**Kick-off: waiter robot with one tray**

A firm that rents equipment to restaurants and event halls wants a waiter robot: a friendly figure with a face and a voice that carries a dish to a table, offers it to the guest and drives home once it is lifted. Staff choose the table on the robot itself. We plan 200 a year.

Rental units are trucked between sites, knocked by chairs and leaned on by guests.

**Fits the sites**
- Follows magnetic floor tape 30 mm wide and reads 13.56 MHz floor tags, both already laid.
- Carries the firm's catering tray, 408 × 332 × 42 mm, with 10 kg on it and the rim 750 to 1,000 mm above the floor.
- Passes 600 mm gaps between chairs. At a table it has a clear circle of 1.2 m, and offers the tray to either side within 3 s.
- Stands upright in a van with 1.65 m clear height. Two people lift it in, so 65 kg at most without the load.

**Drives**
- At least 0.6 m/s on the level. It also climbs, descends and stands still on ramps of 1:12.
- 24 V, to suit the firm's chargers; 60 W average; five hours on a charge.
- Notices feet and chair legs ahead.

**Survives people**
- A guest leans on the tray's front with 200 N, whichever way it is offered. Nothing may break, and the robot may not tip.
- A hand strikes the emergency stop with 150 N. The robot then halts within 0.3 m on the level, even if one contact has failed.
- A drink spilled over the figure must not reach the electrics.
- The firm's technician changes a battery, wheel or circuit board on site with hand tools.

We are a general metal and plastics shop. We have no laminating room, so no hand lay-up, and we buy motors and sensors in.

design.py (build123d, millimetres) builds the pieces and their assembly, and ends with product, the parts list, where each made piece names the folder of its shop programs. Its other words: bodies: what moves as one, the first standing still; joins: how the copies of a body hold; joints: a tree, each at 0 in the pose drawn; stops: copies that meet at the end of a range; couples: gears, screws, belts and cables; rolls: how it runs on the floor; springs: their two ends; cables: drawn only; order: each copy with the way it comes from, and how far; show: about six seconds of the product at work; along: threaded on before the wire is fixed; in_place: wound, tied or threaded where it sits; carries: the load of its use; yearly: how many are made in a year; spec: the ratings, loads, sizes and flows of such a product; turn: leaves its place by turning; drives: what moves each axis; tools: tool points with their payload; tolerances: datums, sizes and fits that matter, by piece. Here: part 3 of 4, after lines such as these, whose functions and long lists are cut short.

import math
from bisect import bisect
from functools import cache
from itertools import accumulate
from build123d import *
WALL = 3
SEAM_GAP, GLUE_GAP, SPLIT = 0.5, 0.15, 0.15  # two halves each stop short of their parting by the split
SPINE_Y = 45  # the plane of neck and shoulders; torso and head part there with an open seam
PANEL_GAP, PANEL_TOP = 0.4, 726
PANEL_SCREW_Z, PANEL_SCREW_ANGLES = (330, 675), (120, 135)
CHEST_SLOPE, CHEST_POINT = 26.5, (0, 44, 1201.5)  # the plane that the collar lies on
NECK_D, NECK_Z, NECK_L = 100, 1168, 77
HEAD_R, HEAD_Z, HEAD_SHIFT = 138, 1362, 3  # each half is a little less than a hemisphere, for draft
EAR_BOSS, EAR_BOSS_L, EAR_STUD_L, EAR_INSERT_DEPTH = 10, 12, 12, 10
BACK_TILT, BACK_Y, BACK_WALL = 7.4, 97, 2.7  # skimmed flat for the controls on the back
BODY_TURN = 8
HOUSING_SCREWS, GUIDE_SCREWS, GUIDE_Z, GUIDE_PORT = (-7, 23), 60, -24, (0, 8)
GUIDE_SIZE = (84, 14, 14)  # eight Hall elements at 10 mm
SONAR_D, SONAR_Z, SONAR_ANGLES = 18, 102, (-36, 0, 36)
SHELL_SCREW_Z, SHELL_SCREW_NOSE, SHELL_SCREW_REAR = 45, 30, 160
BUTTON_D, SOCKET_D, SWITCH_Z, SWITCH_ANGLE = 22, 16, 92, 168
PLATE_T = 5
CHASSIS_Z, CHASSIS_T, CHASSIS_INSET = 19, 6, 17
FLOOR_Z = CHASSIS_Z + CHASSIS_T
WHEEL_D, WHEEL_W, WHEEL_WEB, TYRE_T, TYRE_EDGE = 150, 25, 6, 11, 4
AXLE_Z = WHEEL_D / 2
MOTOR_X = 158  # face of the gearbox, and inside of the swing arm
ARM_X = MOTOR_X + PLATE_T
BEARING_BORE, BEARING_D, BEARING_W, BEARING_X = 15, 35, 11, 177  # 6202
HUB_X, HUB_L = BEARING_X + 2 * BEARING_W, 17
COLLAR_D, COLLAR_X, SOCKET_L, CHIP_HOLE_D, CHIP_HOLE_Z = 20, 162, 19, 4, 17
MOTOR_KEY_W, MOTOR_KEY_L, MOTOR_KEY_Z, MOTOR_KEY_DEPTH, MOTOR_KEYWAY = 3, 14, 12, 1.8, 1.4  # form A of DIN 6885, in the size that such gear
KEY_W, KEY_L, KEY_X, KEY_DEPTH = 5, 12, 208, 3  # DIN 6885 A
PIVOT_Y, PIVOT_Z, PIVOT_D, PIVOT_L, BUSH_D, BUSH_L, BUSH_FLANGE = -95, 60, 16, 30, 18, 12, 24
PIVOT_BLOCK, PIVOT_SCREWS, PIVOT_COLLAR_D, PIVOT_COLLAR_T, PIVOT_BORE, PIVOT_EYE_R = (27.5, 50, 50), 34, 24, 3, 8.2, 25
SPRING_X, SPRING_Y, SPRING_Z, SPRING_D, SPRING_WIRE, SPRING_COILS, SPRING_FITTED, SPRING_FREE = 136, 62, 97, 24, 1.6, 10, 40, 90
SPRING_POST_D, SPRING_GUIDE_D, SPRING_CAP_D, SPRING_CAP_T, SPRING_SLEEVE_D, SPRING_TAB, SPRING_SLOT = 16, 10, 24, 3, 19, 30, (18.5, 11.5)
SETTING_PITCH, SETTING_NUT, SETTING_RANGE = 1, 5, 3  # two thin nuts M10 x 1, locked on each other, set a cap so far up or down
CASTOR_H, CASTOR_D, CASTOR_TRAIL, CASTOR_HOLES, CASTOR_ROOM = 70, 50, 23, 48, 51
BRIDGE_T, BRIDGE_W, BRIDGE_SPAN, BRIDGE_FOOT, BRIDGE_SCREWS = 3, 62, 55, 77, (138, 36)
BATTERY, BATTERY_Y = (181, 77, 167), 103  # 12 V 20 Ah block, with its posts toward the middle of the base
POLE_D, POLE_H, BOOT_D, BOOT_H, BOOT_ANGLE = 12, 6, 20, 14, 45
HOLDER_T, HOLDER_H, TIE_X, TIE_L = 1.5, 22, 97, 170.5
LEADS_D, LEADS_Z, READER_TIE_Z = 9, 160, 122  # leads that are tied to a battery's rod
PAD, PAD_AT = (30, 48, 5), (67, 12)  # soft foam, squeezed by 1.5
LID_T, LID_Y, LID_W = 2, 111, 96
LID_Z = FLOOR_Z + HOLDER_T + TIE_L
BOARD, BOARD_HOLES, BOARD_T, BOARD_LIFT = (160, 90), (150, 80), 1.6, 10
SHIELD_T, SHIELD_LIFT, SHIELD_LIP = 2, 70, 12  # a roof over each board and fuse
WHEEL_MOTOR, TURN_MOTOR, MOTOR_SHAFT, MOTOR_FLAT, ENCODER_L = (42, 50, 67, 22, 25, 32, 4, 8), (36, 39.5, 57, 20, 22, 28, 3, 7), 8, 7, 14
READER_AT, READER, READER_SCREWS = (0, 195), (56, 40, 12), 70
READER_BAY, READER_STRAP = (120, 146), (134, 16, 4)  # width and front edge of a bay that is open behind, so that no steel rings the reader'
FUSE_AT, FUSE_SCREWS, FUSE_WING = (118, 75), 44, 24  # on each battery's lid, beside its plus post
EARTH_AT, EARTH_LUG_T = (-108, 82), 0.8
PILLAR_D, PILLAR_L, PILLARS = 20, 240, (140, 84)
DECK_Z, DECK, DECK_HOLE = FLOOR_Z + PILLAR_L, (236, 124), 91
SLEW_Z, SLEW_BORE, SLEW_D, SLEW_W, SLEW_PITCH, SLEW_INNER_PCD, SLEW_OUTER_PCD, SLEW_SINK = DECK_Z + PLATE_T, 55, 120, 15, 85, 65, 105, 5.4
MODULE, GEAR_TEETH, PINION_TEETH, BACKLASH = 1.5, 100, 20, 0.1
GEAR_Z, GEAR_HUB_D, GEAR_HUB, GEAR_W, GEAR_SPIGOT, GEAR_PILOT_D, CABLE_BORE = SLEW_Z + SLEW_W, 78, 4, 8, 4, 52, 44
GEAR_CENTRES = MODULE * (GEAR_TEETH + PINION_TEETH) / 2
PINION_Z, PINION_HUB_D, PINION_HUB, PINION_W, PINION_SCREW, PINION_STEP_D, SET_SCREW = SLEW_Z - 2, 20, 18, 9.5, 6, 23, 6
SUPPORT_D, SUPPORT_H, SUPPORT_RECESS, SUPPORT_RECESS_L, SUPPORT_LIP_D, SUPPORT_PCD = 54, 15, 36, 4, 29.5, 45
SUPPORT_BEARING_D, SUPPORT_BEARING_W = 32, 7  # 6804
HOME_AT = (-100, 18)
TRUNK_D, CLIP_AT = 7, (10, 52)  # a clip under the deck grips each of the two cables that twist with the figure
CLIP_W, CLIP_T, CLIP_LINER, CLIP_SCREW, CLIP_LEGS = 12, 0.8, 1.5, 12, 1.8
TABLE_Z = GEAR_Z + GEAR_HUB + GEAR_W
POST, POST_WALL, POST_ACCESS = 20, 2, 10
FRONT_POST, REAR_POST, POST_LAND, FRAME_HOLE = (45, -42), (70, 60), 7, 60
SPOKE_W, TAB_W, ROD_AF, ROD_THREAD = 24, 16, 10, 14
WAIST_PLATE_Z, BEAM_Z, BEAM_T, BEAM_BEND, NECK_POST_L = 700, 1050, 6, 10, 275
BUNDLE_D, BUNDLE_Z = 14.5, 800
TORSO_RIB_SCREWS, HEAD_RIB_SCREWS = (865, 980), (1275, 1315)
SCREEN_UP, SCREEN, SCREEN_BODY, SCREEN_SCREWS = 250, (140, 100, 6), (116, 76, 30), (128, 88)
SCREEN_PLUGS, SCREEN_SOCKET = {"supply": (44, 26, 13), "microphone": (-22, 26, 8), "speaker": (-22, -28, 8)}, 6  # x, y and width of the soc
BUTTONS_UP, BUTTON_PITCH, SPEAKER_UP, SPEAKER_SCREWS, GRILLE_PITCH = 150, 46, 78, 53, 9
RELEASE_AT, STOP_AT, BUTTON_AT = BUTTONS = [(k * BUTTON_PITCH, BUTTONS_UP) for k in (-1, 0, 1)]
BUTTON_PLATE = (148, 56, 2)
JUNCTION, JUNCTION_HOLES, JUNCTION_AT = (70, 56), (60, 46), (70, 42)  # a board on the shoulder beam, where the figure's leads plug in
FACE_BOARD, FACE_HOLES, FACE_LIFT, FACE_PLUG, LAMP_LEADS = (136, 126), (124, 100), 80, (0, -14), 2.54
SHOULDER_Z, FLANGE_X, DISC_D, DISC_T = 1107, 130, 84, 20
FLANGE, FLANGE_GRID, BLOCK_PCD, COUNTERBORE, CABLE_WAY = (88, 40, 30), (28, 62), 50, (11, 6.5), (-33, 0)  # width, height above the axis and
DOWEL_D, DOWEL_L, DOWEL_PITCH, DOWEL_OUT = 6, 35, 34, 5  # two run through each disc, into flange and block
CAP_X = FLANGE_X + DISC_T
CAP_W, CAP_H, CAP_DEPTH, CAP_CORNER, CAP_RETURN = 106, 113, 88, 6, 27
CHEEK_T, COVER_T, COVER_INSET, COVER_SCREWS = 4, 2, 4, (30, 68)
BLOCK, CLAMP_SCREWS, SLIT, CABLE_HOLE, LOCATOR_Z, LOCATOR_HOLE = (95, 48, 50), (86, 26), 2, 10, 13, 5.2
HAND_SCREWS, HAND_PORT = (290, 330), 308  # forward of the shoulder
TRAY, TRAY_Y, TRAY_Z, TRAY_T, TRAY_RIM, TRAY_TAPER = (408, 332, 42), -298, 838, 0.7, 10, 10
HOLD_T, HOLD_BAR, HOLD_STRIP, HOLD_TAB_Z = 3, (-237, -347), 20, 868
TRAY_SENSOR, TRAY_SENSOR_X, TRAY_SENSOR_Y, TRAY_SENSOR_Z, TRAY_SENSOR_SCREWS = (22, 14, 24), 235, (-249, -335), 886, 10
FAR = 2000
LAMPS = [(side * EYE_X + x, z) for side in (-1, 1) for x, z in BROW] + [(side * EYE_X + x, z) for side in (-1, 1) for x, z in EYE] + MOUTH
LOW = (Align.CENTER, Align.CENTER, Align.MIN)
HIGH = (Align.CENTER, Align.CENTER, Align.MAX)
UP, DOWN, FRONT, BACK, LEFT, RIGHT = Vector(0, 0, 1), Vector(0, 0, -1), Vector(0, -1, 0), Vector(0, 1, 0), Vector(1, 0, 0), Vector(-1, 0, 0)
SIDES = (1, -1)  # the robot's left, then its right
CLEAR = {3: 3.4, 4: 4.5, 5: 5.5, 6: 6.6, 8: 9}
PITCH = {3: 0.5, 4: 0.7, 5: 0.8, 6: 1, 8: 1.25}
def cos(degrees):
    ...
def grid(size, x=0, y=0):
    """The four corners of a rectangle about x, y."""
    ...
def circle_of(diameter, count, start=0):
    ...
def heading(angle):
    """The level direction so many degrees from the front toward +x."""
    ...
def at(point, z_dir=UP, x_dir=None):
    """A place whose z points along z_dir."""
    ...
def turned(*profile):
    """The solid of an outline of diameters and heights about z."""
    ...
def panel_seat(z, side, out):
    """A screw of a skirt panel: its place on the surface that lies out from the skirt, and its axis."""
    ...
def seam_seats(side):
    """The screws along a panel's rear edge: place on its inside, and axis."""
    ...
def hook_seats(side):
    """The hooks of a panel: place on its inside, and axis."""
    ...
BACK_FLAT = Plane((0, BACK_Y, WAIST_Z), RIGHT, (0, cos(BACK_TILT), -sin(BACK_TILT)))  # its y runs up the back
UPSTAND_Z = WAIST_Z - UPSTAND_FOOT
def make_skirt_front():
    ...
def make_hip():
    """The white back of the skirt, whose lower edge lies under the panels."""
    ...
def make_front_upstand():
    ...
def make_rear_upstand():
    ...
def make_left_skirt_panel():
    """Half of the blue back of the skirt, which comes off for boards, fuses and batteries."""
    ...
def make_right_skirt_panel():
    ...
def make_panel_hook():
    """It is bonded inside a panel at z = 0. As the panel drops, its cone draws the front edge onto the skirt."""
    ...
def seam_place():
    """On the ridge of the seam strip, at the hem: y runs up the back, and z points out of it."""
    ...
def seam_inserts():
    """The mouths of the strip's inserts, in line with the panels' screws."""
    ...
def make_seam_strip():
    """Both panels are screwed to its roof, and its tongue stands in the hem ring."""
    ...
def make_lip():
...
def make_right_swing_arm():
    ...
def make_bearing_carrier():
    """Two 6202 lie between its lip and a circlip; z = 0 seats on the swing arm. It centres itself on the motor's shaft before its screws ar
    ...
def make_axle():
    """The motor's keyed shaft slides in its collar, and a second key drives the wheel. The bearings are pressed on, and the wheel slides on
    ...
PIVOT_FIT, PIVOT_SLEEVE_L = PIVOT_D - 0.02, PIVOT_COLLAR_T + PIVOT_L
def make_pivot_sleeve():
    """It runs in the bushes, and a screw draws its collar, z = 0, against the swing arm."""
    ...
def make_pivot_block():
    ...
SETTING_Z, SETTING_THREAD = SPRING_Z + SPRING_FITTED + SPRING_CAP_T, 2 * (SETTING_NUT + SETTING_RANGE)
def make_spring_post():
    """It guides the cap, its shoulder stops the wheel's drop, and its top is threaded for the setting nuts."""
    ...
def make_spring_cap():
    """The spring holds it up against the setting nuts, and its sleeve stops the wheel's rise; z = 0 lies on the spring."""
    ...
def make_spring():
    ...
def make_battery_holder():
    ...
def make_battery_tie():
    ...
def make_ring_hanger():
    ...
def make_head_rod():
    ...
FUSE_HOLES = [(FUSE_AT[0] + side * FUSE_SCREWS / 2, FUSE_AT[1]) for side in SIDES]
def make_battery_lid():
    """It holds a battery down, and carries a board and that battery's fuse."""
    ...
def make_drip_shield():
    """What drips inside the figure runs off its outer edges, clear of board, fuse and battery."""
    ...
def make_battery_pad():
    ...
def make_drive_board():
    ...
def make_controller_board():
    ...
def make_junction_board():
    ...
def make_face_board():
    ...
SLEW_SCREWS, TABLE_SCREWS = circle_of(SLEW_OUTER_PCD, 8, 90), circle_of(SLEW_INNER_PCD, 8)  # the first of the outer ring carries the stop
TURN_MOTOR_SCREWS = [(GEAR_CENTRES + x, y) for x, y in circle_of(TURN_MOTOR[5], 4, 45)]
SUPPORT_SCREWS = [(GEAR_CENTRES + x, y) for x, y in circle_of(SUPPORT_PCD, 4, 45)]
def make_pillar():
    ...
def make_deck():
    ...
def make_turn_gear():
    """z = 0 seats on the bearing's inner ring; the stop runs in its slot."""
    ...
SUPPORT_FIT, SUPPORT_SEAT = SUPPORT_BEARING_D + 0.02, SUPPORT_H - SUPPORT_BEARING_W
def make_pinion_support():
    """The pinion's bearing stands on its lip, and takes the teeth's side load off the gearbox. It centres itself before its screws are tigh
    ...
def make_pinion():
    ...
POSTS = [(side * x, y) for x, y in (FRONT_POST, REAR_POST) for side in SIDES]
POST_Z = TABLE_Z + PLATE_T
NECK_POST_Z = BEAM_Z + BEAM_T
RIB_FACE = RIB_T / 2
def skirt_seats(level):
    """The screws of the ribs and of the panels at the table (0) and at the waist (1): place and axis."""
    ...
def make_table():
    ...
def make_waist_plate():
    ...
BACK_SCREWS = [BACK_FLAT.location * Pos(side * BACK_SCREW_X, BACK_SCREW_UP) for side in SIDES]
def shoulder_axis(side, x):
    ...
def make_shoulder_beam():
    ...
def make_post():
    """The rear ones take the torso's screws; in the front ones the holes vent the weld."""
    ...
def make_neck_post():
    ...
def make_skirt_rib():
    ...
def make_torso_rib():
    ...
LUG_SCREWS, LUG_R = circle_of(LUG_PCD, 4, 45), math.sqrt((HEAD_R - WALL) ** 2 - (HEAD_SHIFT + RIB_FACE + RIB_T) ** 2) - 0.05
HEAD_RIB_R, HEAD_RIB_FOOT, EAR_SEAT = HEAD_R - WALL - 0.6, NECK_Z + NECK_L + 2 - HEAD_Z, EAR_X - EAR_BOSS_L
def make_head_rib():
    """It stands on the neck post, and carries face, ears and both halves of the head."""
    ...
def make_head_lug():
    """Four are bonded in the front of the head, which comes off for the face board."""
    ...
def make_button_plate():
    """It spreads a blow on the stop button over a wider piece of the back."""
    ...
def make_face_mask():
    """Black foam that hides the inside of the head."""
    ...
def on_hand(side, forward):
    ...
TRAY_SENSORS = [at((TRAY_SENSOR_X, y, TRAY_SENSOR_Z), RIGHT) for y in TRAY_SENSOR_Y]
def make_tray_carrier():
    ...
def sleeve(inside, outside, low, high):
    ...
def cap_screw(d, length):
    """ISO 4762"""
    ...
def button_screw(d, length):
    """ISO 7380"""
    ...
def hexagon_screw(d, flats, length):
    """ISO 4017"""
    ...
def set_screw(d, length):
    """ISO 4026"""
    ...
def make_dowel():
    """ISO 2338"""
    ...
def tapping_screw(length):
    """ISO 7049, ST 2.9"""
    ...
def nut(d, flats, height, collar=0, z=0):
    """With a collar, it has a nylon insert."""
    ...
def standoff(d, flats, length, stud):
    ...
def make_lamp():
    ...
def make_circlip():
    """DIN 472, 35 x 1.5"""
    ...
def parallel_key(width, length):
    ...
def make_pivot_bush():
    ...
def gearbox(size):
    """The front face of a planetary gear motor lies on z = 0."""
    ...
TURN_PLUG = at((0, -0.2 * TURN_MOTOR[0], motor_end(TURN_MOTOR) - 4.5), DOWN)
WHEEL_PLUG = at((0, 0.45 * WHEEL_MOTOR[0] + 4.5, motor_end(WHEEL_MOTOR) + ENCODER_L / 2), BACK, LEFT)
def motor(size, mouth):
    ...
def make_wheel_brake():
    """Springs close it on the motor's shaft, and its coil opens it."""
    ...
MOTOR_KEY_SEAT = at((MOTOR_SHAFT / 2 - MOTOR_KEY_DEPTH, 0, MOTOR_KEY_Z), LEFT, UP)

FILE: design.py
def motor_shaft(size, keyed=False):
    """With a keyway or a flat toward x."""
    length, depth = size[3], size[7]
    with BuildPart() as shaft:
        add(turned((0, -depth), (MOTOR_SHAFT, -depth), (MOTOR_SHAFT, length - 0.4), (MOTOR_SHAFT - 0.8, length), (0, length)))
        if keyed:
            add(MOTOR_KEY_SEAT * parallel_key(MOTOR_KEY_W, MOTOR_KEY_L), mode=Mode.SUBTRACT)
        else:
            with Locations((MOTOR_FLAT, 0, length)):
                Box(MOTOR_SHAFT, MOTOR_SHAFT, 0.75 * length, align=HIGH, mode=Mode.SUBTRACT)
    return shaft.part


RIM_D = WHEEL_D - 2 * TYRE_T


def make_wheel():
    """The aluminium centre of a drive wheel; z = 0 is the inner end of its hub and rim."""
    inner, outer = (WHEEL_W - WHEEL_WEB) / 2, (WHEEL_W + WHEEL_WEB) / 2
    with BuildPart() as wheel:
        add(turned((BEARING_BORE + 0.03, 0), (21.4, 0), (21.4, 3), (32, 3), (32, inner), (RIM_D - 8, inner), (RIM_D - 8, 0), (RIM_D, 0), (RIM_D, WHEEL_W), (RIM_D - 8, WHEEL_W), (RIM_D - 8, outer),
                   (32, outer), (32, HUB_L), (BEARING_BORE + 0.03, HUB_L)))
        with PolarLocations(RIM_D / 3.2, 6):
            Hole(13, FAR)
        Box(KEY_W + 0.03, BEARING_BORE / 2 + 2.3, FAR, align=(Align.CENTER, Align.MIN, Align.CENTER), mode=Mode.SUBTRACT)
    return wheel.part


def make_tyre():
    with BuildPart() as tyre:
        add(sleeve(RIM_D, WHEEL_D, 0, WHEEL_W))
        fillet(tyre.edges().filter_by(GeomType.CIRCLE).group_by(SortBy.RADIUS)[-1], TYRE_EDGE)
    return tyre.part


CASTOR_AXLE = Vector(-CASTOR_TRAIL, 0, CASTOR_D / 2 - CASTOR_H)


def make_castor_plate():
    with BuildPart() as plate:
        with BuildSketch():
            RectangleRounded(60, 60, 5)
            with Locations(*grid((CASTOR_HOLES,) * 2)):
                Circle(3.1, mode=Mode.SUBTRACT)
        extrude(amount=-2)
        add(turned((0, -2), (29, -2), (37, -5.8), (8, -5.8), (8, -12.2), (11.6, -12.2), (7.2, -14), (0, -14)))  # ball race and king pin
    return plate.part


def make_castor_fork():
    with BuildPart() as fork:
        with BuildSketch(Plane.XZ):
            with Locations((CASTOR_AXLE.X, CASTOR_AXLE.Z)):
                Circle(7.8)
            with Locations((0, -14)):
                Rectangle(40, 8)
            make_hull()
        extrude(amount=14.5, both=True)
        with Locations((0, 0, -12)):
            Box(FAR, 25, FAR, align=HIGH, mode=Mode.SUBTRACT)
        add(sleeve(0, 40, -10, -6))
        Hole(4.1, 20)
        with Locations(at(CASTOR_AXLE, BACK)):
            Cylinder(3, 38.6)
    return fork.part


def make_castor_wheel():
    with BuildPart() as wheel:
        with Locations(at(CASTOR_AXLE, BACK)):
            Cylinder(CASTOR_D / 2, 20)
            fillet(wheel.edges().filter_by(GeomType.CIRCLE), 3.2)
            with Locations((0, 0, -10), (0, 0, 10)):
                Cylinder(16.5, 12, mode=Mode.SUBTRACT)
            Cylinder(7.4, 24.6)
            Hole(3.1, FAR)
    return wheel.part


def slew_track(side):
    """The rollers' track on the outer ring (1), or the row of rollers on the inner (-1)."""
    d, middle = SLEW_PITCH + side * 0.5, SLEW_W / 2
    return [(d, SLEW_W), (d, middle + 4.2), (d + 8.4, middle), (d, middle - 4.2), (d, 0)]


def make_slew_outer():
    with BuildPart() as ring:
        add(turned((SLEW_D, 0), (SLEW_D, SLEW_W), *slew_track(1)))
        with Locations(*[(x, y, SLEW_W) for x, y in SLEW_SCREWS]):
            CounterBoreHole(CLEAR[5] / 2, 9.5 / 2, SLEW_SINK)
    return ring.part


def make_slew_inner():
    with BuildPart() as ring:
        add(turned((SLEW_BORE, 0), (SLEW_BORE, SLEW_W), *slew_track(-1)))
        with Locations(*TABLE_SCREWS):
            Hole(2.5, FAR)
    return ring.part


BATTERY_POLES = [Vector(side * (BATTERY[0] / 2 - 11), 11 - BATTERY[1] / 2, BATTERY[2] - 8) for side in SIDES]  # plus, minus


def make_battery():
    with BuildPart() as battery:
        Box(*BATTERY, align=LOW)
        fillet(battery.edges().filter_by(Axis.Z), 3)
        with Locations(*[pole + DOWN * POLE_H for pole in BATTERY_POLES]):
            Box(24, 24, 20, align=LOW, mode=Mode.SUBTRACT)
            Cylinder(POLE_D / 2, POLE_H, align=LOW)
    return battery.part


LUG_Z = POLE_H + 1.5


def make_terminal_boot():
    """Rubber that covers a battery's post, lug and bolt; the lead leaves along x."""
    with BuildPart() as boot:
        Cylinder(BOOT_D / 2, BOOT_H, align=LOW)
        fillet(boot.edges().sort_by(Axis.Z)[-1], 2)
        with Locations(at((0, 0, LUG_Z), LEFT)):
            Cylinder(3.5, BOOT_D, align=LOW)
            Cylinder(2, BOOT_D, align=LOW, mode=Mode.SUBTRACT)
        add(turned((0, 0), (POLE_D - 0.3, 0), (POLE_D - 0.3, 4), (BOOT_D - 4, 4), (BOOT_D - 4, BOOT_H - 2), (0, BOOT_H - 2)), mode=Mode.SUBTRACT)
    return boot.part


EARTH_BARREL = at((7, 0, 2), LEFT)


def make_earth_lug():
    """A ring terminal; the lead leaves along x."""
    with BuildPart() as lug:
        with BuildSketch():
            Circle(8.5 / 2)
            Rectangle(7.6, 3.4, align=(Align.MIN, Align.CENTER))
            Circle(4.3 / 2, mode=Mode.SUBTRACT)
        extrude(amount=EARTH_LUG_T)
        add(EARTH_BARREL * sleeve(2.4, 4, 0, 4.8))
    return lug.part


CLIP_AXIS = TRUNK_D / 2 + CLIP_LINER + CLIP_T


def make_clip_band():
    """Its legs lie on z = 0, and the cable runs along y."""
    loop, bend, upper, end = CLIP_AXIS - CLIP_T / 2, 1.5 + CLIP_T / 2, CLIP_LEGS - CLIP_T / 2, CLIP_SCREW + CLIP_W / 2
    fall = math.degrees(math.asin((CLIP_AXIS - upper - bend) / (loop + bend)))
    knee = (loop + bend) * cos(fall)
    with BuildPart() as band:
        with BuildLine(Plane.XZ) as path:
            Line((end, CLIP_T / 2), (0, CLIP_T / 2))
            CenterArc((0, CLIP_AXIS), loop, -90, -270 - fall)
            CenterArc((knee, upper + bend), bend, 180 - fall, 90 + fall)
            Line((knee, upper), (end, upper))
        with BuildSketch(Plane((end, 0, CLIP_T / 2), BACK, RIGHT)):
            Rectangle(CLIP_W, CLIP_T)
        sweep(path=path.line)
        with Locations((CLIP_SCREW, 0)):
            Hole(5.3 / 2, CLIP_AXIS)
        fillet(band.edges().filter_by(Axis.Z).group_by(Axis.X)[-1], 0.4 * CLIP_W)
    return band.part


def make_clip_liner():
    """A rubber channel round the band's edges."""
    with BuildPart() as liner:
        with BuildSketch(Plane.YZ) as channel:
            with Locations((0, CLIP_LINER / 2)):
                Rectangle(CLIP_W + 2.4, CLIP_LINER + 2 * CLIP_T)
            with Locations((0, CLIP_T / 2)):
                Rectangle(CLIP_W + 0.1, CLIP_T + 0.1, mode=Mode.SUBTRACT)
            with Locations((0, -0.5)):
                Rectangle(CLIP_W - 4, 1.2, mode=Mode.SUBTRACT)
        extrude(amount=4.4)
        revolve(channel.sketch, Axis((0, 0, CLIP_AXIS), BACK), 278)
        split(bisect_by=Plane.XY)
    return liner.part


def eared_box(size, sunk, screws):
    """A housing with two ears for M4, which lie on z = 0."""
    with BuildPart() as unit:
        with BuildSketch():
            SlotCenterToCenter(screws, 12)
            with GridLocations(screws, 0, 2, 1):
                Circle(CLEAR[4] / 2, mode=Mode.SUBTRACT)
        extrude(amount=3)
        with BuildSketch(Plane.XY.offset(-sunk)):
            RectangleRounded(*size[:2], 3)
        extrude(amount=size[2])
    return unit.part


FUSE = (32, 14, 26)


def make_guide_sensor():
    with BuildPart() as sensor:
        Box(*GUIDE_SIZE, align=HIGH)
        fillet(sensor.edges().filter_by(Axis.X), 2)
        with GridLocations(GUIDE_SCREWS, 0, 2, 1):
            Hole(1.6, FAR)
    return sensor.part


SONAR_L, HOME_L = 28, 45


def make_sonar():
    return turned((0, -SONAR_L), (SONAR_D - 2, -SONAR_L), (SONAR_D, 1 - SONAR_L), (SONAR_D, 0), (21, 0), (20, 1.5), (15.5, 1.5), (15.5, 1), (0, 1))


BUTTON_L, PANEL = 30, 2  # the nuts of panel parts are dimensioned from a wall of 2


def make_button_body():
    with BuildPart() as body:
        add(turned((0, -BUTTON_L), (20, -BUTTON_L), (20, -16), (BUTTON_D, -16), (BUTTON_D, 0), (25, 0), (25, 1.4), (23.4, 2.2), (17.2, 2.2), (17.2, -3.4), (0, -3.4)))
        with Locations(*[(x, y, -BUTTON_L) for x, y in circle_of(11, 4)]):
            Box(0.5, 2.8, 7, align=HIGH)
    return body.part


def make_stop_body():
    return turned((0, -13), (BUTTON_D, -13), (BUTTON_D, 0), (29.5, 0), (29.5, 10), (27.5, 11), (18.3, 11), (18.3, 5), (0, 5))


def make_stop_head():
    with BuildPart() as head:
        add(turned((0, 10.2), (18, 10.2), (18, 20), (40, 20), (40, 39), (0, 39)))
        fillet(head.edges().sort_by(Axis.Z)[-1], 9.5)
    return head.part


STOP_L = 47


def make_stop_contacts():
    with BuildPart() as contacts:
        with Locations((0, 0, -13)):
            Box(29.5, 29.5, 6, align=HIGH)
            Box(2 * 9.7, 38, STOP_L - 13, align=HIGH)  # two blocks
    return contacts.part


def make_charging_socket():
    """GX16; z = 0 lies on the back of the wall."""
    with BuildPart() as plug:
        add(turned((0, -7.5), (SOCKET_D, -7.5), (SOCKET_D, -2.5), (19, -2.5), (19, 0), (SOCKET_D, 0), (SOCKET_D, 11.5), (13.2, 11.5), (13.2, 1), (0, 1)))
        with Locations((-3.8, 0, -12), (3.8, 0, -12)):
            Cylinder(1, 21.5, align=LOW)
    return plug.part


def make_touch_panel():
    with BuildPart() as panel:
        with BuildSketch():
            RectangleRounded(*SCREEN[:2], 6)
        extrude(amount=SCREEN[2])
        fillet(panel.edges().group_by(Axis.Z)[-1], 2)
        with BuildSketch():
            RectangleRounded(*SCREEN_BODY[:2], 4)
        extrude(amount=-SCREEN_BODY[2])
        with Locations((0, 0, SCREEN[2])):
            Box(*SCREEN_GLASS, align=HIGH, mode=Mode.SUBTRACT)
        with Locations(*grid(SCREEN_SCREWS)):
            Cylinder(1.5, 4.5, align=LOW, mode=Mode.SUBTRACT)
        for x, y, width in SCREEN_PLUGS.values():
            with Locations((x, y, -SCREEN_BODY[2])):
                Box(width, SCREEN_SOCKET, SCREEN_SOCKET, align=LOW, mode=Mode.SUBTRACT)
    return panel.part


SCREEN_GLASS, SPEAKER_FLANGE = (105, 67, 1), 2


def make_speaker():
    """Its front lies on z = 0."""
    with BuildPart() as speaker:
        with BuildSketch():
            RectangleRounded(66, 66, 6)
            with Locations(*grid((SPEAKER_SCREWS,) * 2)):
                Circle(1.8, mode=Mode.SUBTRACT)
        extrude(amount=-SPEAKER_FLANGE)
        add(turned((0, -35), (45, -35), (45, -21), (51, -21), (60, -SPEAKER_FLANGE), (0, -SPEAKER_FLANGE)))
        add(turned((0, -13), (19, -17), (56, 0), (0, 0)), mode=Mode.SUBTRACT)
    return speaker.part


BUNDLE = Vector(0, (POST + BUNDLE_D) / 2)


def make_cable_tie():
    """Drawn round a post and the two cables behind it."""
    with BuildPart() as tie:
        with BuildSketch():
            for grow, mode in ((1.2, Mode.ADD), (0, Mode.SUBTRACT)):
                with BuildSketch(mode=mode):
                    RectangleRounded(POST + 2 * grow, POST + 2 * grow, 1.5 * POST_WALL + grow)
                    with Locations(BUNDLE):
                        Circle(BUNDLE_D / 2 + grow)
                    make_hull()
        extrude(amount=1.8, both=True)
        with Locations((0, -POST / 2 - 2.3)):
            Box(6.4, 4.6, 6.2)
    return tie.part


LEADS = Vector(0, (ROD_AF + LEADS_D) / 2)


def make_lead_tie():
    """Drawn round a battery's rod and the leads behind it, which it keeps from the turning hem ring."""
    with BuildPart() as tie:
        with BuildSketch():
            for grow, mode in ((1, Mode.ADD), (0, Mode.SUBTRACT)):
                with BuildSketch(mode=mode):
                    RegularPolygon(ROD_AF / 2 + grow, 6, major_radius=False, rotation=30)
                    with Locations(LEADS):
                        Circle(LEADS_D / 2 + grow)
                    make_hull()
        extrude(amount=1.25, both=True)
        with Locations((0, -ROD_AF / 2 - 3)):
            Box(4.6, 3.8, 4.4)
    return tie.part


def make_grommet():
    return turned((7, 1), (13, 1), (13, 0), (CABLE_HOLE + 0.4, 0), (CABLE_HOLE + 0.4, -5), (CABLE_HOLE - 0.5, -6), (7, -6))

def make_tray_sensor():
    """It looks along z over the tray's rim, and sees the dish as it is lifted; z = 0 seats on the carrier's tab."""
    with BuildPart() as sensor:
        Box(*TRAY_SENSOR, align=LOW)
        fillet(sensor.edges().filter_by(Axis.Z), 2)
        with Locations((0, 0, TRAY_SENSOR[2])):
            Hole(4, 1)
        with Locations(at((0, TRAY_SENSOR[1] / 2, TRAY_SENSOR[2] / 2), BACK)):  # the trimmer for its range
            Hole(2, 1)
        with GridLocations(TRAY_SENSOR_SCREWS, 0, 2, 1):
            Cylinder(1.5, 6, align=LOW, mode=Mode.SUBTRACT)
    return sensor.part


# ---------------------------------------------------------------- places

BASE = Rot(0, 0, -BODY_TURN)
FLIP = Rot(180, 0, 0)
HEAD = Location(Plane((0, SPINE_Y, HEAD_Z), LEFT, FRONT))  # y up, z forward
FACE = HEAD * Pos(0, 0, RIB_FACE + FACE_LIFT)
BEHIND = BACK_FLAT.location
BAYS = [BASE, BASE * Rot(0, 0, 180)]  # of the rear and the front battery
BOARDS = [bay * Pos(0, LID_Y, LID_Z + BOARD_LIFT) for bay in BAYS]
BOOTS = [bay * Pos(point + Vector(0, BATTERY_Y, FLOOR_Z + HOLDER_T - POLE_H)) * Rot(0, 0, side * BOOT_ANGLE - 90) for bay in BAYS for side, point in zip(SIDES, BATTERY_POLES)]
LEAD_TIES = [bay * Pos(side * TIE_X, BATTERY_Y, LEADS_Z) for bay in BAYS for side in SIDES] + [BASE * Pos(TIE_X, BATTERY_Y, READER_TIE_Z)]
SHIELD_Z = LID_Z + LID_T + SHIELD_LIFT
READER_PLACE, EARTH_LUG = BASE * Pos(*READER_AT, FLOOR_Z), BASE * Pos(*EARTH_AT, FLOOR_Z) * Rot(0, 0, -90)
CLIPS = [BASE * Pos(CLIP_AT[0], end * CLIP_AT[1], DECK_Z) * FLIP for end in SIDES]
JUNCTION_PLACE = Pos(*JUNCTION_AT, NECK_POST_Z + BOARD_LIFT)
EAR_SEATS = [at((side * EAR_SEAT, SPINE_Y, HEAD_Z), LEFT * side) for side in SIDES]
GROMMETS = [Pos(on_hand(1, HAND_PORT)), shoulder_axis(1, FLANGE_X - BEAM_T) * Pos(*CABLE_WAY) * FLIP]
CASTOR_PLATES = [BASE * place * Pos(0, 0, CASTOR_H) for place in BRIDGES]
CASTORS = [BASE * Pos(place.position + UP * CASTOR_H) * Rot(0, 0, -90) for place in BRIDGES]
TURN_DRIVE = BASE * Pos(GEAR_CENTRES, 0, DECK_Z)
PINION_BEARING = TURN_DRIVE * Pos(0, 0, PLATE_T + SUPPORT_SEAT)
PINION_TURN = Rot(0, 0, 180 / PINION_TEETH - BODY_TURN * GEAR_TEETH / PINION_TEETH)
POWER_SWITCH, CHARGING_SOCKET = BASE * base_wall(SWITCH_ANGLE, SWITCH_Z), BASE * base_wall(-SWITCH_ANGLE, SWITCH_Z)
RELEASE_SWITCH, STOP, RETURN_SWITCH = [BEHIND * Pos(*place) for place in BUTTONS]
GUIDE = BASE * HOUSING_AT * Pos(0, GUIDE_Z, GUIDE_SEAT)
MICROPHONE = HEAD * at(MICROPHONE_WAY * (VISOR_R - 0.2) - UP * HEAD_SHIFT, MICROPHONE_WAY)
RIBS = [Location(Plane((0, 0, 0), LEFT * side, FRONT * side)) for side in SIDES]
SKIRT_RIB_SEATS = [at(point, BACK) for level in (0, 1) for point, _ in skirt_seats(level)[0]]
TORSO_RIB_SEATS = [at((side * REAR_POST[0], SPINE_Y + RIB_FACE, z), BACK) for side in SIDES for z in TORSO_RIB_SCREWS]
HEAD_RIB_SEATS = [at((0, SPINE_Y + RIB_FACE, z), BACK) for z in HEAD_RIB_SCREWS]


def axle_at(side, x):
    """On a wheel's axis: y up, z outward."""
    return BASE * at((side * x, 0, AXLE_Z), LEFT * side)


def pivot_at(side, x):
    return BASE * at((side * x, PIVOT_Y, PIVOT_Z), LEFT * side)


def shoulder(side):
    """x outward, y up."""
    return Location(Plane((side * CAP_X, SPINE_Y, SHOULDER_Z), LEFT * side, FRONT * side))


def cap_faces(y, x=0):
    """Rear and front of the left shoulder, then of the right."""
    return [at((side * (CAP_X + x), SPINE_Y + end * y, SHOULDER_Z), BACK * end) for side in SIDES for end in SIDES]


def cap_plates(y):
    return [Pos(0, end * y) * shoulder(side) for side in SIDES for end in SIDES]


def cap_screws(y):
    return [place for pair in zip(*[cap_faces(y, x) for x in COVER_SCREWS]) for place in pair]


def block_at(side):
    return Pos(side * CAP_X, SPINE_Y, SHOULDER_Z) * (Rot(0, 0, 0) if side > 0 else Rot(0, 180, 0))


if __name__ == "__main__":
    once = cache(lambda make, *sizes: make(*sizes))
    insert, board_standoff, wheel_motor = sleeve(5, 6, -8, 0), sleeve(3, 4.2, 0, BOARD_LIFT), motor(WHEEL_MOTOR, WHEEL_PLUG)
    assembly = Compound(children=[
        # chassis and castors
        BASE * make_chassis(),  # Chassis-1
        *[BASE * place * once(make_castor_bridge) for place in BRIDGES],  # Castor bridge
        *[BASE * Pos(x, y, FLOOR_Z + BRIDGE_T) * button_screw(5, 8) for x, y in BRIDGE_FEET],  # Bridge screw
        *[place * once(make_castor_plate) for place in CASTOR_PLATES],  # Castor plate
        *[place * once(make_castor_fork) for place in CASTORS],  # Castor fork
        *[place * once(make_castor_wheel) for place in CASTORS],  # Castor wheel
        *[place * Pos(x, y, -2) * FLIP * button_screw(6, 14) for place in CASTOR_PLATES for x, y in grid((CASTOR_HOLES,) * 2)],  # Castor screw
        *[place * Pos(x, y, BRIDGE_T) * once(nut, 6, 10, 5.2, 1.8) for place in CASTOR_PLATES for x, y in grid((CASTOR_HOLES,) * 2)],  # Castor nut
        # wheel drives
        axle_at(1, MOTOR_X) * make_left_swing_arm(),  # Left swing arm-1
        axle_at(-1, MOTOR_X) * make_right_swing_arm(),  # Right swing arm-1
        *[axle_at(side, MOTOR_X) * once(gearbox, WHEEL_MOTOR) for side in SIDES],  # Wheel gearbox
        *[axle_at(side, MOTOR_X) * wheel_motor for side in SIDES],  # Wheel motor
        *[axle_at(side, MOTOR_X) * once(make_wheel_brake) for side in SIDES],  # Wheel brake
        *[axle_at(side, MOTOR_X) * once(motor_shaft, WHEEL_MOTOR, True) for side in SIDES],  # Wheel motor shaft
        *[axle_at(side, MOTOR_X) * MOTOR_KEY_SEAT * once(parallel_key, MOTOR_KEY_W, MOTOR_KEY_L) for side in SIDES],  # Motor key
        *[axle_at(side, ARM_X) * Pos(x, y) * cap_screw(4, 12) for side in SIDES for x, y in MOTOR_SCREWS],  # Wheel motor screw
        *[axle_at(side, ARM_X) * once(make_bearing_carrier) for side in SIDES],  # Bearing carrier
        *[axle_at(side, MOTOR_X) * Pos(x, y) * FLIP * cap_screw(5, 16) for side in SIDES for x, y in CARRIER_SCREWS],  # Carrier screw
        *[axle_at(side, BEARING_X + k * BEARING_W) * once(sleeve, 21.9, BEARING_D, 0, BEARING_W) for side in SIDES for k in (1, 0)],  # Bearing outer ring
        *[axle_at(side, BEARING_X + k * BEARING_W) * once(sleeve, BEARING_BORE, 21.4, 0, BEARING_W) for side in SIDES for k in (1, 0)],  # Bearing inner ring
        *[axle_at(side, BEARING_X - 1.5) * once(make_circlip) for side in SIDES],  # Circlip
        *[axle_at(side, COLLAR_X) * once(make_axle) for side in SIDES],  # Axle
        *[axle_at(side, KEY_X) * at((0, BEARING_BORE / 2 - KEY_DEPTH, 0), BACK, UP) * once(parallel_key, KEY_W, KEY_L) for side in SIDES],  # Key
        *[axle_at(side, HUB_X) * once(make_wheel) for side in SIDES],  # Wheel
        *[axle_at(side, HUB_X) * once(make_tyre) for side in SIDES],  # Tyre
        *[axle_at(side, HUB_X + HUB_L) * once(sleeve, 5.3, 20, 0, 1.2) for side in SIDES],  # Wheel washer
        *[axle_at(side, HUB_X + HUB_L + 1.2) * once(hexagon_screw, 5, 8, 12) for side in SIDES],  # Wheel screw, thread lock
        *[BASE * Pos(side * PIVOT_X, PIVOT_Y, FLOOR_Z) * once(make_pivot_block) for side in SIDES],  # Pivot block
        *[BASE * at((side * PIVOT_X + end * PIVOT_BLOCK[0] / 2, PIVOT_Y, PIVOT_Z), LEFT * end) * once(make_pivot_bush) for side in SIDES for end in SIDES],  # Pivot bush
        *[pivot_at(side, MOTOR_X) * FLIP * once(make_pivot_sleeve) for side in SIDES],  # Pivot sleeve
        *[pivot_at(side, MOTOR_X - PIVOT_SLEEVE_L) * FLIP * once(sleeve, 8.4, 24, 0, 2) for side in SIDES],  # Pivot washer
        *[pivot_at(side, MOTOR_X - PIVOT_SLEEVE_L - 2) * FLIP * button_screw(8, 50) for side in SIDES],  # Pivot screw
        *[pivot_at(side, ARM_X) * once(nut, 8, 13, 6.8, 2.4) for side in SIDES],  # Pivot nut
        *[BASE * Pos(x, y, CHASSIS_Z) * FLIP * button_screw(6, 16) for x, y in PIVOT_FEET + SPRING_POSTS],  # Suspension screw
        *[BASE * Pos(x, y, FLOOR_Z) * once(make_spring_post) for x, y in SPRING_POSTS],  # Spring post
        *[BASE * Pos(x, y, SPRING_Z) * once(make_spring) for x, y in SPRING_POSTS],  # Spring
        *[BASE * Pos(x, y, SPRING_Z + SPRING_FITTED) * once(make_spring_cap) for x, y in SPRING_POSTS],  # Spring cap
        *[BASE * Pos(x, y, SETTING_Z + k * SETTING_NUT) * once(nut, SPRING_GUIDE_D, 16, SETTING_NUT) for k in (0, 1) for x, y in SPRING_POSTS],  # Setting nut
        # batteries and boards
        *[bay * Pos(0, BATTERY_Y, FLOOR_Z) * once(make_battery_holder) for bay in BAYS],  # Battery holder
        *[bay * Pos(0, BATTERY_Y, FLOOR_Z + HOLDER_T) * once(make_battery) for bay in BAYS],  # Battery
        *[place * once(make_terminal_boot) for place in BOOTS],  # Terminal boot
        *[bay * Pos(side * PAD_AT[0], BATTERY_Y + PAD_AT[1], LID_Z - PAD[2]) * once(make_battery_pad) for bay in BAYS for side in SIDES],  # Battery pad
        *[BASE * Pos(x, y, FLOOR_Z + HOLDER_T) * Rot(0, 0, 30) * once(make_battery_tie) for x, y in TIES],  # Battery tie
        *[BASE * Pos(x, y, CHASSIS_Z) * FLIP * button_screw(5, 16) for x, y in TIES],  # Tie screw
        *[place * once(make_lead_tie) for place in LEAD_TIES],  # Lead tie
        *[bay * Pos(0, LID_Y, LID_Z) * once(make_battery_lid) for bay in BAYS],  # Battery lid
        *[BASE * Pos(x, y, LID_Z + LID_T) * once(standoff, 5, 8, SHIELD_LIFT, 10) for x, y in TIES],  # Lid standoff
        *[bay * Pos(0, 0, SHIELD_Z) * once(make_drip_shield) for bay in BAYS],  # Drip shield
        *[BASE * Pos(x, y, SHIELD_Z + SHIELD_T) * button_screw(5, 10) for x, y in TIES],  # Shield screw
        *[place * Pos(x, y, -BOARD_LIFT) * board_standoff for place in BOARDS for x, y in grid(BOARD_HOLES)],  # Board standoff
        BOARDS[0] * make_drive_board(),  # Drive board-1
        BOARDS[1] * make_controller_board(),  # Controller board-1
        *[place * Pos(x, y, BOARD_T) * button_screw(3, 6) for place in BOARDS for x, y in grid(BOARD_HOLES)],  # Board screw
        READER_PLACE * make_reader_strap(),  # Reader strap-1
        READER_PLACE * Pos(0, 0, -3) * eared_box(READER, READER[2] - 3, READER_SCREWS),  # Tag reader-1
        *[READER_PLACE * Pos(x, y, -3) * FLIP * button_screw(4, 16) for x, y in READER_HOLES],  # Reader screw
        *[READER_PLACE * Pos(x, y, READER_STRAP[2]) * once(nut, 4, 7, 3.2, 1.8) for x, y in READER_HOLES],  # Reader nut
        *[READER_PLACE * Pos(x, y, READER_STRAP[2]) * button_screw(4, 12) for x, y in STRAP_HOLES],  # Strap screw
        *[bay * Pos(*FUSE_AT, LID_Z + LID_T) * once(eared_box, FUSE, 0, FUSE_SCREWS) for bay in BAYS],  # Main fuse
        *[bay * Pos(x, y, LID_Z + LID_T + 3) * button_screw(4, 12) for bay in BAYS for x, y in FUSE_HOLES],  # Fuse screw
        *[bay * Pos(x, y, LID_Z) * FLIP * once(nut, 4, 7, 3.2, 1.8) for bay in BAYS for x, y in FUSE_HOLES],  # Fuse nut
        EARTH_LUG * make_earth_lug(),  # Earth lug-1
        EARTH_LUG * Pos(0, 0, EARTH_LUG_T) * button_screw(4, 8),  # Earth screw-1
        # turntable
        *[BASE * Pos(x, y, FLOOR_Z) * once(make_pillar) for x, y in grid(PILLARS)],  # Pillar
        *[BASE * Pos(x, y, z) * turn * button_screw(8, 20) for z, turn in ((CHASSIS_Z, FLIP), (SLEW_Z, Pos())) for x, y in grid(PILLARS)],  # Pillar screw
        BASE * Pos(0, 0, DECK_Z) * make_deck(),  # Deck-1
        *[place * once(make_clip_band) for place in CLIPS],  # Cable clip
        *[place * once(make_clip_liner) for place in CLIPS],  # Cable clip liner
        *[place * Pos(CLIP_SCREW, 0, CLIP_LEGS) * button_screw(5, 6) for place in CLIPS],  # Clip screw
        TURN_DRIVE * gearbox(TURN_MOTOR),  # Turn gearbox-1
        TURN_DRIVE * Rot(0, 0, -90) * motor(TURN_MOTOR, TURN_PLUG),  # Turn motor-1
        TURN_DRIVE * PINION_TURN * motor_shaft(TURN_MOTOR),  # Turn motor shaft-1
        *[BASE * Pos(x, y, SLEW_Z) * cap_screw(3, 10) for x, y in TURN_MOTOR_SCREWS],  # Turn motor screw
        TURN_DRIVE * PINION_TURN * Pos(0, 0, PINION_Z - DECK_Z) * make_pinion(),  # Pinion-1
        TURN_DRIVE * PINION_TURN * at((MOTOR_FLAT - MOTOR_SHAFT / 2 + 6, 0, PINION_Z + PINION_SCREW - DECK_Z), LEFT) * set_screw(SET_SCREW, 6),  # Pinion set screw, thread lock-1
        PINION_BEARING * sleeve(PINION_HUB_D, 23.8, 0, SUPPORT_BEARING_W),  # Pinion bearing inner ring-1
        PINION_BEARING * sleeve(24.3, SUPPORT_BEARING_D, 0, SUPPORT_BEARING_W),  # Pinion bearing outer ring-1
        TURN_DRIVE * Pos(0, 0, PLATE_T) * make_pinion_support(),  # Pinion support-1
        *[BASE * Pos(x, y, SLEW_Z + SUPPORT_H) * button_screw(4, 20) for x, y in SUPPORT_SCREWS],  # Support screw
        BASE * Pos(*HOME_AT, TABLE_Z - 1.5) * sleeve(0, 8, -HOME_L, 0),  # Home sensor-1
        BASE * Pos(*HOME_AT, SLEW_Z) * nut(8, 13, 4),  # Home sensor nut-1
        BASE * Pos(0, 0, SLEW_Z) * make_slew_outer(),  # Slewing bearing outer ring-1
        Pos(0, 0, SLEW_Z) * make_slew_inner(),  # Slewing bearing inner ring-1
        *[BASE * Pos(x, y, GEAR_Z - SLEW_SINK) * cap_screw(5, 16) for x, y in SLEW_SCREWS[1:]],  # Slewing bearing screw
        BASE * Pos(*SLEW_SCREWS[0], GEAR_Z - SLEW_SINK) * sleeve(5.3, 9, 0, 10),  # Stop sleeve-1
        BASE * Pos(*SLEW_SCREWS[0], GEAR_Z - SLEW_SINK + 10) * cap_screw(5, 25),  # Stop screw-1
        Pos(0, 0, GEAR_Z) * make_turn_gear(),  # Turn gear-1
        # base shell
        BASE * make_base_shell(),  # Base shell-1
        *[BASE * base_wall(angle, SHELL_SCREW_Z) * button_screw(5, 10) for angle in SHELL_SCREW_ANGLES],  # Base shell screw
        BASE * HOUSING_AT * make_nose_housing(),  # Nose housing-1
        *[BASE * HOUSING_AT * Pos(0, y) * FLIP * insert for y in HOUSING_SCREWS],  # Nose insert
        *[BASE * HOUSING_AT * Pos(0, y, -WALL - 0.08) * FLIP * button_screw(5, 10) for y in HOUSING_SCREWS],  # Nose housing screw
        GUIDE * make_guide_sensor(),  # Guide sensor-1
        *[GUIDE * Pos(side * GUIDE_SCREWS / 2, 0, -GUIDE_SIZE[2]) * FLIP * once(tapping_screw, 22) for side in SIDES],  # Guide sensor screw
        *[BASE * base_wall(angle, SONAR_Z) * once(make_sonar) for angle in SONAR_ANGLES],  # Obstacle sensor
        *[BASE * base_wall(angle, SONAR_Z, WALL + 0.7) * once(nut, SONAR_D, 24, 4, 0, -4) for angle in SONAR_ANGLES],  # Obstacle sensor nut
        *[BASE * place * once(make_sensor_holder) for place in SONAR_HOLDERS],  # Sensor holder
        *[BASE * place * once(tapping_screw, 9.5) for place in SONAR_SCREW_SEATS],  # Sensor holder screw
        POWER_SWITCH * once(make_button_body),  # Power switch-1
        POWER_SWITCH * once(sleeve, 0, 17, -0.3, 2.5),  # Power switch button-1
        POWER_SWITCH * Pos(0, 0, PANEL - WALL - 0.4) * once(nut, BUTTON_D, 25, 3, 0, -PANEL - 3),  # Power switch nut-1
        CHARGING_SOCKET * Pos(0, 0, -WALL - 0.18) * make_charging_socket(),  # Charging socket-1
        CHARGING_SOCKET * Pos(0, 0, -PANEL) * nut(SOCKET_D, 18, 2, z=PANEL),  # Charging socket nut-1
        # frame of the figure
        Pos() * make_table(),  # Table-1
        *[Pos(x, y, POST_Z) * cap_screw(5, 30) for x, y in TABLE_SCREWS],  # Table screw
        *[Pos(x, y, POST_Z) * once(make_post) for x, y in POSTS],  # Post
        Pos() * make_waist_plate(),  # Waist plate-1
        Pos() * make_shoulder_beam(),  # Shoulder beam-1
        Pos(0, REAR_POST[1], NECK_POST_Z) * make_neck_post(),  # Neck post-1
        Pos(*FRONT_POST, BUNDLE_Z) * make_cable_tie(),  # Cable tie-1
        *[JUNCTION_PLACE * Pos(x, y, -BOARD_LIFT) * once(standoff, 3, 5.5, BOARD_LIFT, 6) for x, y in grid(JUNCTION_HOLES)],  # Junction standoff
        JUNCTION_PLACE * make_junction_board(),  # Junction board-1
        *[JUNCTION_PLACE * Pos(x, y, BOARD_T) * button_screw(3, 6) for x, y in grid(JUNCTION_HOLES)],  # Junction screw
        *[Pos(x, y, KERB_Z) * once(make_ring_hanger) for x, y in RING_HANGER_AT],  # Ring hanger
        *[Pos(x, y, z) * turn * button_screw(5, 16) for z, turn in ((POST_Z, Pos()), (KERB_Z - WALL, FLIP)) for x, y in RING_HANGER_AT],  # Hanger screw
        Pos() * make_hem_ring(),  # Hem ring-1
        # skirt
        Pos() * make_skirt_front(),  # Skirt front-1
        Pos(0, 0, UPSTAND_Z) * make_front_upstand(),  # Front upstand-1
        Pos() * make_lip(),  # Lip-1
        *[place * once(make_skirt_rib) for place in RIBS],  # Skirt rib
        *[place * insert for place in SKIRT_RIB_SEATS],  # Skirt insert
        *[place * Pos(0, 0, PLATE_T) * button_screw(5, 12) for place in SKIRT_RIB_SEATS],  # Skirt screw
        Pos() * make_hip(),  # Hip-1
        Pos(0, 0, UPSTAND_Z) * make_rear_upstand(),  # Rear upstand-1
        Pos() * make_left_skirt_panel(),  # Left skirt panel-1
        Pos() * make_right_skirt_panel(),  # Right skirt panel-1
        *[at(*panel_seat(z, side, PANEL_GAP + WALL)) * button_screw(5, 12) for side in SIDES for z in PANEL_SCREW_Z],  # Panel screw
        *[at(point - normal * GLUE_GAP, normal) * once(make_panel_hook) for side in SIDES for point, normal in hook_seats(side)],  # Panel hook
        seam_place() * make_seam_strip(),  # Seam strip-1
        *[place * insert for place in seam_inserts()],  # Seam insert
        *[at(point + normal * WALL, normal) * button_screw(5, 10) for side in SIDES for point, normal in seam_seats(side)],  # Seam screw
        # torso
        Pos() * make_torso_front(),  # Torso front-1
        Pos(CHEST_POINT) * Rot(CHEST_SLOPE, 0, 0) * make_collar(),  # Collar-1
        *[Pos(0, SPINE_Y) * place * once(make_torso_rib) for place in RIBS],  # Torso rib
        *[place * insert for place in TORSO_RIB_SEATS],  # Torso insert
        *[place * Pos(0, 0, POST_WALL) * cap_screw(5, 10) for place in TORSO_RIB_SEATS + HEAD_RIB_SEATS],  # Post screw
        Pos(0, SPINE_Y, NECK_Z) * make_neck(),  # Neck-1
        Pos() * make_torso_back(),  # Torso back-1
        *[place * button_screw(5, 10) for place in BACK_SCREWS],  # Back screw
        BEHIND * Pos(0, SCREEN_UP) * make_touch_panel(),  # Touch panel-1
        BEHIND * Pos(0, SCREEN_UP, SCREEN[2]) * Box(*SCREEN_GLASS, align=HIGH),  # Touch panel glass-1
        *[BEHIND * Pos(x, y, -BACK_WALL) * FLIP * button_screw(3, 6) for x, y in grid(SCREEN_SCREWS, 0, SCREEN_UP)],  # Touch panel screw
        BEHIND * Pos(0, BUTTONS_UP, -BACK_WALL - BUTTON_PLATE[2]) * make_button_plate(),  # Button plate-1
        STOP * make_stop_body(),  # Emergency stop-1
        STOP * make_stop_head(),  # Emergency stop head-1
        STOP * Pos(0, 0, PANEL - BACK_WALL - BUTTON_PLATE[2]) * sleeve(BUTTON_D, 29, -PANEL - 6, -PANEL),  # Emergency stop nut-1
        STOP * make_stop_contacts(),  # Emergency stop contacts-1
        RETURN_SWITCH * once(make_button_body),  # Return switch-1
        RETURN_SWITCH * once(sleeve, 0, 17, -0.3, 2.5),  # Return switch button-1
        RETURN_SWITCH * Pos(0, 0, PANEL - BACK_WALL - BUTTON_PLATE[2]) * once(nut, BUTTON_D, 25, 3, 0, -PANEL - 3),  # Return switch nut-1
        RELEASE_SWITCH * once(make_button_body),  # Release switch-1
        RELEASE_SWITCH * once(sleeve, 0, 17, -0.3, 2.5),  # Release switch button-1
        RELEASE_SWITCH * Pos(0, 0, PANEL - BACK_WALL - BUTTON_PLATE[2]) * once(nut, BUTTON_D, 25, 3, 0, -PANEL - 3),  # Release switch nut-1
        BEHIND * Pos(0, SPEAKER_UP, -BACK_WALL) * make_speaker(),  # Speaker-1
        *[BEHIND * Pos(x, y) * button_screw(3, 10) for x, y in grid((SPEAKER_SCREWS,) * 2, 0, SPEAKER_UP)],  # Speaker screw
        *[BEHIND * Pos(x, y, -BACK_WALL - SPEAKER_FLANGE) * FLIP * once(nut, 3, 5.5, 2.4, 1.6) for x, y in grid((SPEAKER_SCREWS,) * 2, 0, SPEAKER_UP)],  # Speaker nut
        Pos() * make_scarf(),  # Scarf-1
        # head
        HEAD * make_head_front(),  # Head front-1
        HEAD * make_visor(),  # Visor-1
        MICROPHONE * sleeve(0, MICROPHONE_D, -2.7, 0),  # Microphone-1
        *[HEAD * Rot(0, 0, 45 + 90 * k) * Pos(0, 0, RIB_FACE) * once(make_head_lug) for k in range(4)],  # Head lug
        *[HEAD * Pos(x, y, RIB_FACE) * FLIP * insert for x, y in LUG_SCREWS],  # Lug insert
        *[HEAD * Pos(x, y, -RIB_FACE) * FLIP * button_screw(5, 16) for x, y in LUG_SCREWS],  # Lug screw
        HEAD * make_head_rib(),  # Head rib-1
        *[place * insert for place in HEAD_RIB_SEATS],  # Head insert
        HEAD * Pos(0, 0, RIB_FACE) * make_face_mask(),  # Face mask-1
        *[HEAD * Pos(x, y, RIB_FACE) * once(sleeve, 3, 4, -6, 0) for x, y in grid(FACE_HOLES)],  # Face insert
        *[HEAD * Pos(x, y, RIB_FACE + k * FACE_LIFT / 2) * once(standoff, 3, 5.5, FACE_LIFT / 2, 6) for k in (0, 1) for x, y in grid(FACE_HOLES)],  # Face standoff
        FACE * make_face_board(),  # Face board-1
        *[FACE * Pos(x, y, BOARD_T) * once(make_lamp) for x, y in LAMPS],  # Face LED
        *[FACE * Pos(x, y, BOARD_T) * button_screw(3, 6) for x, y in grid(FACE_HOLES)],  # Face board screw
        HEAD * Pos(0, 0, -RIB_FACE) * FLIP * make_head_rod(),  # Head rod-1
        HEAD * Pos(0, 0, RIB_FACE) * button_screw(5, 20),  # Head rod screw-1
        HEAD * Rot(0, 180, 0) * make_head_back(),  # Head back-1

        HEAD * Pos(0, 0, HEAD_SHIFT - HEAD_R + 0.03) * FLIP * button_screw(5, 12),  # Head back screw-1
        *[place * Pos(0, 0, EAR_BOSS_L) * once(make_ear) for place in EAR_SEATS],  # Ear
        *[place * turn * insert for turn in (FLIP, Pos()) for place in EAR_SEATS],  # Ear insert
        *[place * Pos(0, 0, -EAR_STUD_L / 2) * FLIP * once(set_screw, 5, EAR_STUD_L) for place in EAR_SEATS],  # Ear stud
        # shoulders, arms and tray
        *[shoulder_axis(side, FLANGE_X) * once(make_shoulder_disc) for side in SIDES],  # Shoulder disc
        *[block_at(side) * once(make_shoulder_block) for side in SIDES],  # Shoulder block
        *[shoulder_axis(side, FLANGE_X - DOWEL_OUT) * Pos(x, y) * once(make_dowel) for side in SIDES for x, y in DOWELS],  # Dowel pin
        *[shoulder_axis(side, FLANGE_X + COUNTERBORE[1]) * Pos(x, y) * FLIP * cap_screw(6, 25) for side in SIDES for x, y in BLOCK_SCREWS],  # Block screw
        *[shoulder_axis(side, CAP_X - COUNTERBORE[1]) * Pos(x, y) * cap_screw(6, 20) for side in SIDES for x, y in FLANGE_SCREWS],  # Shoulder screw
        *[block_at(side) * LOCATOR * cap_screw(5, 16) for side in SIDES],  # Locating screw
        *[block_at(side) * at((CLAMP_SCREWS[0], -BLOCK[1] / 2, end * CLAMP_SCREWS[1] / 2), FRONT) * cap_screw(6, 40) for side in SIDES for end in SIDES],  # Clamp screw
        *[place * once(standoff, 4, 7, (CAP_DEPTH - BLOCK[1]) / 2, 8) for place in cap_screws(BLOCK[1] / 2)],  # Shoulder standoff
        *[shoulder(side) * once(make_shoulder_cap) for side in SIDES],  # Shoulder cap
        *[place * once(make_shoulder_cheek) for place in cap_plates((CAP_DEPTH + CHEEK_T) / 2)],  # Shoulder cheek
        *[place * once(make_shoulder_cover) for place in cap_plates((CAP_DEPTH + COVER_T) / 2 + CHEEK_T)],  # Shoulder cover
        *[place * button_screw(4, 12) for place in cap_screws(CAP_DEPTH / 2 + CHEEK_T + COVER_T)],  # Cover screw
        *[arm_place(side) * once(make_arm_tube) for side in SIDES],  # Arm tube
        *[elbow_place(side) * once(make_upper_arm) for side in SIDES],  # Upper arm
        *[elbow_place(side) * MITRE_PLANE.location * once(make_elbow_plate) for side in SIDES],  # Elbow plate
        *[elbow_place(side) * FOREARM_PLANE.location * once(make_forearm) for side in SIDES],  # Forearm
        *[arm_place(side) * Pos(WRIST) * once(make_hand) for side in SIDES],  # Hand
        Pos() * make_tray_carrier(),  # Tray carrier-1
        *[Pos(on_hand(side, HAND_SCREWS[0])) * button_screw(5, 40) for side in SIDES],  # Wrist screw
        *[Pos(on_hand(side, HAND_SCREWS[1])) * button_screw(5, 12) for side in SIDES],  # Hand screw
        *[place * once(make_grommet) for place in GROMMETS],  # Cable grommet
        *[place * once(make_tray_sensor) for place in TRAY_SENSORS],  # Tray sensor
        *[place * Pos(side * TRAY_SENSOR_SCREWS / 2, 0, -HOLD_T) * FLIP * button_screw(3, 8) for place in TRAY_SENSORS for side in SIDES],  # Tray sensor screw
        Pos(0, TRAY_Y, TRAY_Z) * make_tray(),  # Tray-1
        Pos(0, TRAY_Y, TRAY_Z + TRAY_T) * make_plate(),  # Plate-1
    ])


# ---------------------------------------------------------------- product

WHITE, BLUE, BLACK = "#f2f0ea paint", "#2447c5 paint", "black paint"
STEEL, ALUMINIUM, ZINC = "mild steel S235", "aluminium 6061-T6", "zinc steel"


def made(material, finish, *names, **words):
    return {name: {"folder": name.lower().replace(" ", "_"), "material": material, "finish": finish, **words} for name in names}


def bought(name, material, finish, grams, *threads, **words):
    return {"bought": name, "material": material, "finish": finish, "grams": grams, **({"threads": list(threads)} if threads else {}), **words}


def thread(male, d, start, end, x=0, y=0, pitch=None):
    return {"male": male, "d": d, "pitch": pitch or PITCH[d], "from": [x, y, start], "to": [x, y, end]}


def gear_motor(use, name, size, grams):
    holes = [thread(False, size[6], 0, -size[7], x, y) for x, y in circle_of(size[5], 4, 45)]
    return {f"{use} gearbox": bought(name, "steel and zinc", "steel", grams[0], *holes), f"{use} motor": bought(name, ZINC, "grey zinc steel", grams[1]),
            f"{use} motor shaft": bought(name, "steel C45", "steel", grams[2])}


def push_button(use, name):
    return {use: bought(name, "stainless steel 304", "stainless steel", 28.8, thread(True, BUTTON_D, 0, -16, pitch=1)), f"{use} button": bought(name, "stainless steel 304", "stainless steel", 4.8),
            f"{use} nut": bought(name, "nickel brass", "nickel", 5, thread(False, BUTTON_D, -PANEL, -PANEL - 3, pitch=1))}


def copies(name, *numbers):
    return [f"{name}-{number}" for number in numbers]


def every(name, count):
    return copies(name, *range(1, count + 1))


def share(name, count, k):
    """The k-th run of so many copies."""
    return copies(name, *range(k * count + 1, (k + 1) * count + 1))


def xyz(vector):
    return [round(value, 4) for value in vector]


def on_base(x, y, z):
    return (BASE * Pos(x, y, z)).position


def axis_of(place):
    return place.z_axis.direction


def put(names, way=None, travel=60):
    return {"put": [names] if isinstance(names, str) else names, **({} if way is None else {"from": xyz(way), "travel": travel})}


def one_by_one(names, places, travel=40):
    return [put(name, axis_of(place), travel) for name, place in zip(names, places)]


def group(name, steps, way, travel):
    return [{"group": name, "steps": steps}, put("@" + name, way, travel)]


AHEAD, ACROSS = heading(-BODY_TURN), heading(90 - BODY_TURN)
HANDS, ENDS = ("left", "right"), ("left front", "right front", "left rear", "right rear")


def castor_steps(k):
    outward, screws = CASTOR_PLATES[k].y_axis.direction, share("Castor screw", 4, k)
    return group(f"{ENDS[k]} castor", [put(f"Castor bridge-{k + 1}"), put([f"Castor {part}-{k + 1}" for part in ("plate", "fork", "wheel")], DOWN, 80),
                                       *[{"put": screws[j::2], "path": [xyz(DOWN * 14.3), xyz(outward * way * 60)]} for j, way in enumerate((-1, 1))], put(share("Castor nut", 4, k), UP, 20)], UP, 100)


def drive_steps(k):
    n, out = k + 1, ACROSS * SIDES[k]
    hub = [put(f"Bearing carrier-{n}"), *[put([f"Bearing outer ring-{2 * k + j}", f"Bearing inner ring-{2 * k + j}"], -out) for j in (1, 2)], put(f"Circlip-{n}", -out, 30),
           put(f"Axle-{n}", -out, 70), put(f"Key-{n}", UP, 20)]
    pivot = [put(f"Pivot block-{n}"), put(f"Pivot bush-{2 * k + 1}", ACROSS, 20), put(f"Pivot bush-{2 * k + 2}", -ACROSS, 20),
             put(f"Pivot sleeve-{n}", out), put(f"Pivot washer-{n}", -out, 20), put(f"Pivot screw-{n}", -out)]
    return group(f"{HANDS[k]} drive", [
        put(f"{HANDS[k].title()} swing arm-1"), put([f"Wheel {part}-{n}" for part in ("gearbox", "motor", "brake", "motor shaft")], -out), put(share("Wheel motor screw", 4, k), out, 30),
        put(f"Motor key-{n}", axis_of(axle_at(SIDES[k], MOTOR_X) * MOTOR_KEY_SEAT), 10),
        *group(f"{HANDS[k]} hub", hub, out, 40), put(share("Carrier screw", 4, k), -out, 30),
        *group(f"{HANDS[k]} pivot", pivot, -out, 30), put(f"Pivot nut-{n}", out, 25),
        put([f"Wheel-{n}", f"Tyre-{n}"], out), put(f"Wheel washer-{n}", out, 20), put(f"Wheel screw, thread lock-{n}", out, 30)], UP, 150)


def lid_steps(k, board):
    return group(f"{board.lower()} on its lid", [put(f"Battery lid-{k + 1}"), put(share("Board standoff", 4, k), DOWN, 20), put(f"{board}-1", UP, 30), put(share("Board screw", 4, k), UP, 20),
                                                 put(f"Main fuse-{k + 1}", UP, 30), put(share("Fuse screw", 2, k), UP, 20), put(share("Fuse nut", 2, k), DOWN, 20)], UP, 60)
